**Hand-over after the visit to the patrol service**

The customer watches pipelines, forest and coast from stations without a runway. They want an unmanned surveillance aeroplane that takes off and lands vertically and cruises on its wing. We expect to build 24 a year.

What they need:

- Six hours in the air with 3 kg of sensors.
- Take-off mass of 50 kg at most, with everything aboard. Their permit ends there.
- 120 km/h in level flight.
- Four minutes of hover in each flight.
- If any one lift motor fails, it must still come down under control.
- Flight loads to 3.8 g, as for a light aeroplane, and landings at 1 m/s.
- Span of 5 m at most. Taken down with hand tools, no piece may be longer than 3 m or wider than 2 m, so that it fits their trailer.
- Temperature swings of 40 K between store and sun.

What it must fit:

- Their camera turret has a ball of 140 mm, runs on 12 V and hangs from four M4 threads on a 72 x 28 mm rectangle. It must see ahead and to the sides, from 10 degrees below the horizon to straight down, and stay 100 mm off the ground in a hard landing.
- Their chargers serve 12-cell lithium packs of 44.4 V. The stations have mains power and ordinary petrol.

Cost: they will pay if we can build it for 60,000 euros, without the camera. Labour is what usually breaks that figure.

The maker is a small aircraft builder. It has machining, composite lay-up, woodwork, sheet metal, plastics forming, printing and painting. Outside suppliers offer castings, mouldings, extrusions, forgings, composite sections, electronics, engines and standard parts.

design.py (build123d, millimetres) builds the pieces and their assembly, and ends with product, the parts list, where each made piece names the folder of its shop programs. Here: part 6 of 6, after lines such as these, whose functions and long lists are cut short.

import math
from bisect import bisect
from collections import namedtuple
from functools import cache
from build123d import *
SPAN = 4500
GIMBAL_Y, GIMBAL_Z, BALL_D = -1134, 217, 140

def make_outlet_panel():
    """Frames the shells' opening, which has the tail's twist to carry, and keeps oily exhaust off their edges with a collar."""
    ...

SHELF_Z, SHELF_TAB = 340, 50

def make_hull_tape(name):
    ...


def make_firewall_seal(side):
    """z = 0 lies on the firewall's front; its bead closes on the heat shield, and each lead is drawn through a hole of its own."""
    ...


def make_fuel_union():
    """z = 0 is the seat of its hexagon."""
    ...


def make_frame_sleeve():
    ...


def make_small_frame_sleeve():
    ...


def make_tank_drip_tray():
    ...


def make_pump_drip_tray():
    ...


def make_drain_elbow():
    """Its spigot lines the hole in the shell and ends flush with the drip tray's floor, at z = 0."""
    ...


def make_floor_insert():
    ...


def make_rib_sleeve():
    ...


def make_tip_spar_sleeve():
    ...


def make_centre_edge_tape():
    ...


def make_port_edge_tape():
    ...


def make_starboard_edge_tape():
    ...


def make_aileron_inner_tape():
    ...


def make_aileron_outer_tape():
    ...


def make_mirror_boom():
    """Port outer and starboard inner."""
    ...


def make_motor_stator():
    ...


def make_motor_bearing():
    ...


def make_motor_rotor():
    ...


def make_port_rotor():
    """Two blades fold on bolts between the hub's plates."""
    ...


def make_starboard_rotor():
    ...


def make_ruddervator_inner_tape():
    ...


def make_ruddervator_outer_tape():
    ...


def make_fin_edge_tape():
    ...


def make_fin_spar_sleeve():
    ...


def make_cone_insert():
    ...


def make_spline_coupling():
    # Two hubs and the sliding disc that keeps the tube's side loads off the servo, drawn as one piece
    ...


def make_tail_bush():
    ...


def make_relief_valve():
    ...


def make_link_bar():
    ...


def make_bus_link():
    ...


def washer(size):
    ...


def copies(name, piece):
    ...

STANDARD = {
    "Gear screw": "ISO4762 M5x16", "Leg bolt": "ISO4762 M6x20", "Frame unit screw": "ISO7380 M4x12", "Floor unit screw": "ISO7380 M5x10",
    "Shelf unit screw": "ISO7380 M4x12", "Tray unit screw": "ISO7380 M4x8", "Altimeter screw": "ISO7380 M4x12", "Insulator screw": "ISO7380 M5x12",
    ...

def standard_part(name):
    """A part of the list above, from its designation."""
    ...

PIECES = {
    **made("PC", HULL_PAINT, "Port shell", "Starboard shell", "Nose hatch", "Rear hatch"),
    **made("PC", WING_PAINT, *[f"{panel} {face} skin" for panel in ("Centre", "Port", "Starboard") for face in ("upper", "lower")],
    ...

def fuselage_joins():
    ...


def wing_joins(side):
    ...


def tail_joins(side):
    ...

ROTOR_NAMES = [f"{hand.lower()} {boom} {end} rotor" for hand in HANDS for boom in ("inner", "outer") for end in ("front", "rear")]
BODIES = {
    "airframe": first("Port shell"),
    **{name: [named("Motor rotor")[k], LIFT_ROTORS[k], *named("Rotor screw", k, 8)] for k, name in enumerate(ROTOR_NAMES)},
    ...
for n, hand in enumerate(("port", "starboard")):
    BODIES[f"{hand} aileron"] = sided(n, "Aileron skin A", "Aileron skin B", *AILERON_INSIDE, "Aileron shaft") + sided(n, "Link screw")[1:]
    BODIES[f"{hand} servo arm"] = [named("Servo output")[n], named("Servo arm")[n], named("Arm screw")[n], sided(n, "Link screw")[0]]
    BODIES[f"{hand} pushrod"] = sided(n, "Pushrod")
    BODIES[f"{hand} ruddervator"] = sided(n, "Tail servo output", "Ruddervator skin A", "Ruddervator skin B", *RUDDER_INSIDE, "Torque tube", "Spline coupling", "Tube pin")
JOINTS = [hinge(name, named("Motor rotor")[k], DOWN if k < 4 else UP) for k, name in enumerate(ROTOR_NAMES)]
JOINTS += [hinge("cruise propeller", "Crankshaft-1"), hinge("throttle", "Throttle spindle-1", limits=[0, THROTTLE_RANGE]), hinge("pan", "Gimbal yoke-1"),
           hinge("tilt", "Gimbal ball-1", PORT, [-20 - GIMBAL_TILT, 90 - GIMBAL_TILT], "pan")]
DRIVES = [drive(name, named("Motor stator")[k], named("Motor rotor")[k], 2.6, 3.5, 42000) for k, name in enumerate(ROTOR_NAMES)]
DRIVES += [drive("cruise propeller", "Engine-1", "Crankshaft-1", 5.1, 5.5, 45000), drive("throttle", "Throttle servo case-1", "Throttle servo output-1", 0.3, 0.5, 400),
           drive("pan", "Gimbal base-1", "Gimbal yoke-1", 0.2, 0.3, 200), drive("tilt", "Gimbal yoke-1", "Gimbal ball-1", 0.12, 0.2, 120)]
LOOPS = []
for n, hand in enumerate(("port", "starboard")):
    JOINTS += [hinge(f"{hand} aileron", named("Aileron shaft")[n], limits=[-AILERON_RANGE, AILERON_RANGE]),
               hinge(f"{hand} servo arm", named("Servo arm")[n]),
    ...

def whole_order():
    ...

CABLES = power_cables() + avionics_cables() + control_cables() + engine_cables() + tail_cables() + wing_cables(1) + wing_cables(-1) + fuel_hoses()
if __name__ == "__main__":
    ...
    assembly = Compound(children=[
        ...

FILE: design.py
        *copies("Tail bush", make_tail_bush()),  # Tail bush
        *copies("Spline coupling", make_spline_coupling()),  # Spline coupling
        *copies("Motor stator", make_motor_stator()),  # Motor stator
        *copies("Motor rotor", make_motor_rotor()),  # Motor rotor
        *copies("Motor bearing", make_motor_bearing()),  # Motor bearing
        *copies("Port rotor", make_port_rotor()),  # Port rotor
        *copies("Starboard rotor", make_starboard_rotor()),  # Starboard rotor
        *copies("Gear screw", standard_part(STANDARD["Gear screw"])),  # Gear screw
        *copies("Leg bolt", standard_part(STANDARD["Leg bolt"])),  # Leg bolt
        *copies("Frame unit screw", standard_part(STANDARD["Frame unit screw"])),  # Frame unit screw
        *copies("Floor unit screw", standard_part(STANDARD["Floor unit screw"])),  # Floor unit screw
        *copies("Shelf unit screw", standard_part(STANDARD["Shelf unit screw"])),  # Shelf unit screw
        *copies("Tray unit screw", standard_part(STANDARD["Tray unit screw"])),  # Tray unit screw
        *copies("Altimeter screw", standard_part(STANDARD["Altimeter screw"])),  # Altimeter screw
        *copies("Insulator screw", standard_part(STANDARD["Insulator screw"])),  # Insulator screw
        *copies("Terminal screw", standard_part(STANDARD["Terminal screw"])),  # Terminal screw
        *copies("Damper nut", standard_part(STANDARD["Damper nut"])),  # Damper nut
        *copies("Tray screw", standard_part(STANDARD["Tray screw"])),  # Tray screw
        *copies("Board screw", standard_part(STANDARD["Board screw"])),  # Board screw
        *copies("Panel nut", standard_part(STANDARD["Panel nut"])),  # Panel nut
        *copies("Gimbal screw", standard_part(STANDARD["Gimbal screw"])),  # Gimbal screw
        *copies("Mount nut", standard_part(STANDARD["Mount nut"])),  # Mount nut
        *copies("Engine screw", standard_part(STANDARD["Engine screw"])),  # Engine screw
        *copies("Throttle screw", standard_part(STANDARD["Throttle screw"])),  # Throttle screw
        *copies("Coupling pin", standard_part(STANDARD["Coupling pin"])),  # Coupling pin
        *copies("Frame bearing screw", standard_part(STANDARD["Frame bearing screw"])),  # Frame bearing screw
        *copies("Tail bearing screw", standard_part(STANDARD["Tail bearing screw"])),  # Tail bearing screw
        *copies("Hub pin", standard_part(STANDARD["Hub pin"])),  # Hub pin
        *copies("Propeller bolt", standard_part(STANDARD["Propeller bolt"])),  # Propeller bolt
        *copies("Cone insert", make_cone_insert()),  # Cone insert
        *copies("Cone screw", standard_part(STANDARD["Cone screw"])),  # Cone screw
        *copies("Wing bolt", standard_part(STANDARD["Wing bolt"])),  # Wing bolt
        *copies("Lug screw", standard_part(STANDARD["Lug screw"])),  # Lug screw
        *copies("Connector screw", standard_part(STANDARD["Connector screw"])),  # Connector screw
        *copies("Cover screw", standard_part(STANDARD["Cover screw"])),  # Cover screw
        *copies("Servo screw", standard_part(STANDARD["Servo screw"])),  # Servo screw
        *copies("Saddle screw", standard_part(STANDARD["Saddle screw"])),  # Saddle screw
        *copies("Cap screw", standard_part(STANDARD["Cap screw"])),  # Cap screw
        *copies("Pod pin", standard_part(STANDARD["Pod pin"])),  # Pod pin
        *copies("Motor screw", standard_part(STANDARD["Motor screw"])),  # Motor screw
        *copies("Rotor screw", standard_part(STANDARD["Rotor screw"])),  # Rotor screw
        *copies("Fin screw", standard_part(STANDARD["Fin screw"])),  # Fin screw
        *copies("Arm screw", standard_part(STANDARD["Arm screw"])),  # Arm screw
        *copies("Access screw", standard_part(STANDARD["Access screw"])),  # Access screw
        *copies("Tube pin", standard_part(STANDARD["Tube pin"])),  # Tube pin
        *copies("Deck magnet", standard_part(STANDARD["Deck magnet"])),  # Deck magnet
        *copies("Hatch magnet", standard_part(STANDARD["Hatch magnet"])),  # Hatch magnet
        *copies("Hatch pin", standard_part(STANDARD["Hatch pin"])),  # Hatch pin
        *copies("Floor insert", make_floor_insert()),  # Floor insert
        *copies("Keeper screw", standard_part(STANDARD["Keeper screw"])),  # Keeper screw
        *copies("Root socket screw", standard_part(STANDARD["Root socket screw"])),  # Root socket screw
        *copies("Root plug screw", standard_part(STANDARD["Root plug screw"])),  # Root plug screw
        *copies("Compass screw", standard_part(STANDARD["Compass screw"])),  # Compass screw
        *copies("Controller screw", standard_part(STANDARD["Controller screw"])),  # Controller screw
        *copies("Fin pin", standard_part(STANDARD["Fin pin"])),  # Fin pin
        *copies("Outlet panel", make_outlet_panel()),  # Outlet panel
        *copies("Tank drip tray", make_tank_drip_tray()),  # Tank drip tray
        *copies("Pump drip tray", make_pump_drip_tray()),  # Pump drip tray
        *copies("Drain elbow", make_drain_elbow()),  # Drain elbow
        *copies("Relief valve", make_relief_valve()),  # Relief valve
        *copies("Fuel union", make_fuel_union()),  # Fuel union
        *copies("Frame sleeve", make_frame_sleeve()),  # Frame sleeve
        *copies("Small frame sleeve", make_small_frame_sleeve()),  # Small frame sleeve
        *copies("Rib sleeve", make_rib_sleeve()),  # Rib sleeve
        *copies("Link bar", make_link_bar()),  # Link bar
        *copies("Bus link", make_bus_link()),  # Bus link
        *copies("Mirror boom", make_mirror_boom()),  # Mirror boom
        *copies("Tip spar sleeve", make_tip_spar_sleeve()),  # Tip spar sleeve
        *copies("Fin spar sleeve", make_fin_spar_sleeve()),  # Fin spar sleeve
        *copies("Centre edge tape", make_centre_edge_tape()),  # Centre edge tape
        *copies("Port edge tape", make_port_edge_tape()),  # Port edge tape
        *copies("Starboard edge tape", make_starboard_edge_tape()),  # Starboard edge tape
        *copies("Fin edge tape", make_fin_edge_tape()),  # Fin edge tape
        *copies("Aileron inner tape", make_aileron_inner_tape()),  # Aileron inner tape
        *copies("Aileron outer tape", make_aileron_outer_tape()),  # Aileron outer tape
        *copies("Ruddervator inner tape", make_ruddervator_inner_tape()),  # Ruddervator inner tape
        *copies("Ruddervator outer tape", make_ruddervator_outer_tape()),  # Ruddervator outer tape
        *copies("Nose deck tape", make_hull_tape("Nose deck tape")),  # Nose deck tape
        *copies("Nose keel tape", make_hull_tape("Nose keel tape")),  # Nose keel tape
        *copies("Front deck tape", make_hull_tape("Front deck tape")),  # Front deck tape
        *copies("Front keel tape", make_hull_tape("Front keel tape")),  # Front keel tape
        *copies("Rear deck tape", make_hull_tape("Rear deck tape")),  # Rear deck tape
        *copies("Rear keel tape", make_hull_tape("Rear keel tape")),  # Rear keel tape
        *copies("Tail deck tape", make_hull_tape("Tail deck tape")),  # Tail deck tape
        *copies("Tail keel tape", make_hull_tape("Tail keel tape")),  # Tail keel tape
        *copies("Port firewall seal", make_firewall_seal(1)),  # Port firewall seal
        *copies("Starboard firewall seal", make_firewall_seal(-1)),  # Starboard firewall seal
        *copies("Washer", washer(4)),  # Washer
        *copies("Keeper washer", washer(5)),  # Keeper washer
        *copies("Regulator screw", standard_part(STANDARD["Regulator screw"])),  # Regulator screw
        *copies("Stud nut", standard_part(STANDARD["Stud nut"])),  # Stud nut
        *copies("Union nut", standard_part(STANDARD["Union nut"])),  # Union nut
        *copies("Union washer", standard_part(STANDARD["Union washer"])),  # Union washer
        *copies("Boom dowel", standard_part(STANDARD["Boom dowel"])),  # Boom dowel
    ])

    HOVER = {name: 1440 for name in ROTOR_NAMES}
    product = {
        "name": "Fixed-wing VTOL surveillance aircraft",
        "yearly": 24,
        "pieces": PIECES,
        "bodies": BODIES,
        "joins": fuselage_joins() + [join for side in (0, 1) for join in wing_joins(side) + tail_joins(side)],
        "joints": JOINTS,
        "loops": LOOPS,
        "drives": DRIVES,
        "tools": [{"on": "Gimbal shelf-1", "at": [0, GIMBAL_Y, SHELF_Z], "payload_kg": 3}],  # all the sensors that the shelf is rated for; the gimbal drawn is 2 kg of them
        "balances": True,
        "cables": CABLES,
        "order": whole_order(),
        "show": [
            {"move": HOVER, "seconds": 2, "steady": True},
            {"move": {**{name: 2160 for name in ROTOR_NAMES}, "throttle": 70, "cruise propeller": 720, "port ruddervator": 22, "starboard ruddervator": -22}, "seconds": 1.2, "steady": True},
            {"move": {"cruise propeller": 1800, "port aileron": 18, "starboard aileron": -18, "port ruddervator": -22, "starboard ruddervator": -22, "pan": 70, "tilt": 40}, "seconds": 1.2, "steady": True},
            {"move": {"cruise propeller": 2880, "port aileron": -18, "starboard aileron": 18, "port ruddervator": 22, "starboard ruddervator": 22, "pan": -70, "tilt": 75}, "seconds": 1.2, "steady": True},
            {"move": {"cruise propeller": 3600, "throttle": 0, "port aileron": 0, "starboard aileron": 0, "port ruddervator": 0, "starboard ruddervator": 0, "pan": 0, "tilt": 0}, "seconds": 0.8, "steady": True},
        ],
        "spec": {"size": [SPAN, None, None], "grams": 44000, "volts": 44.4},
    }
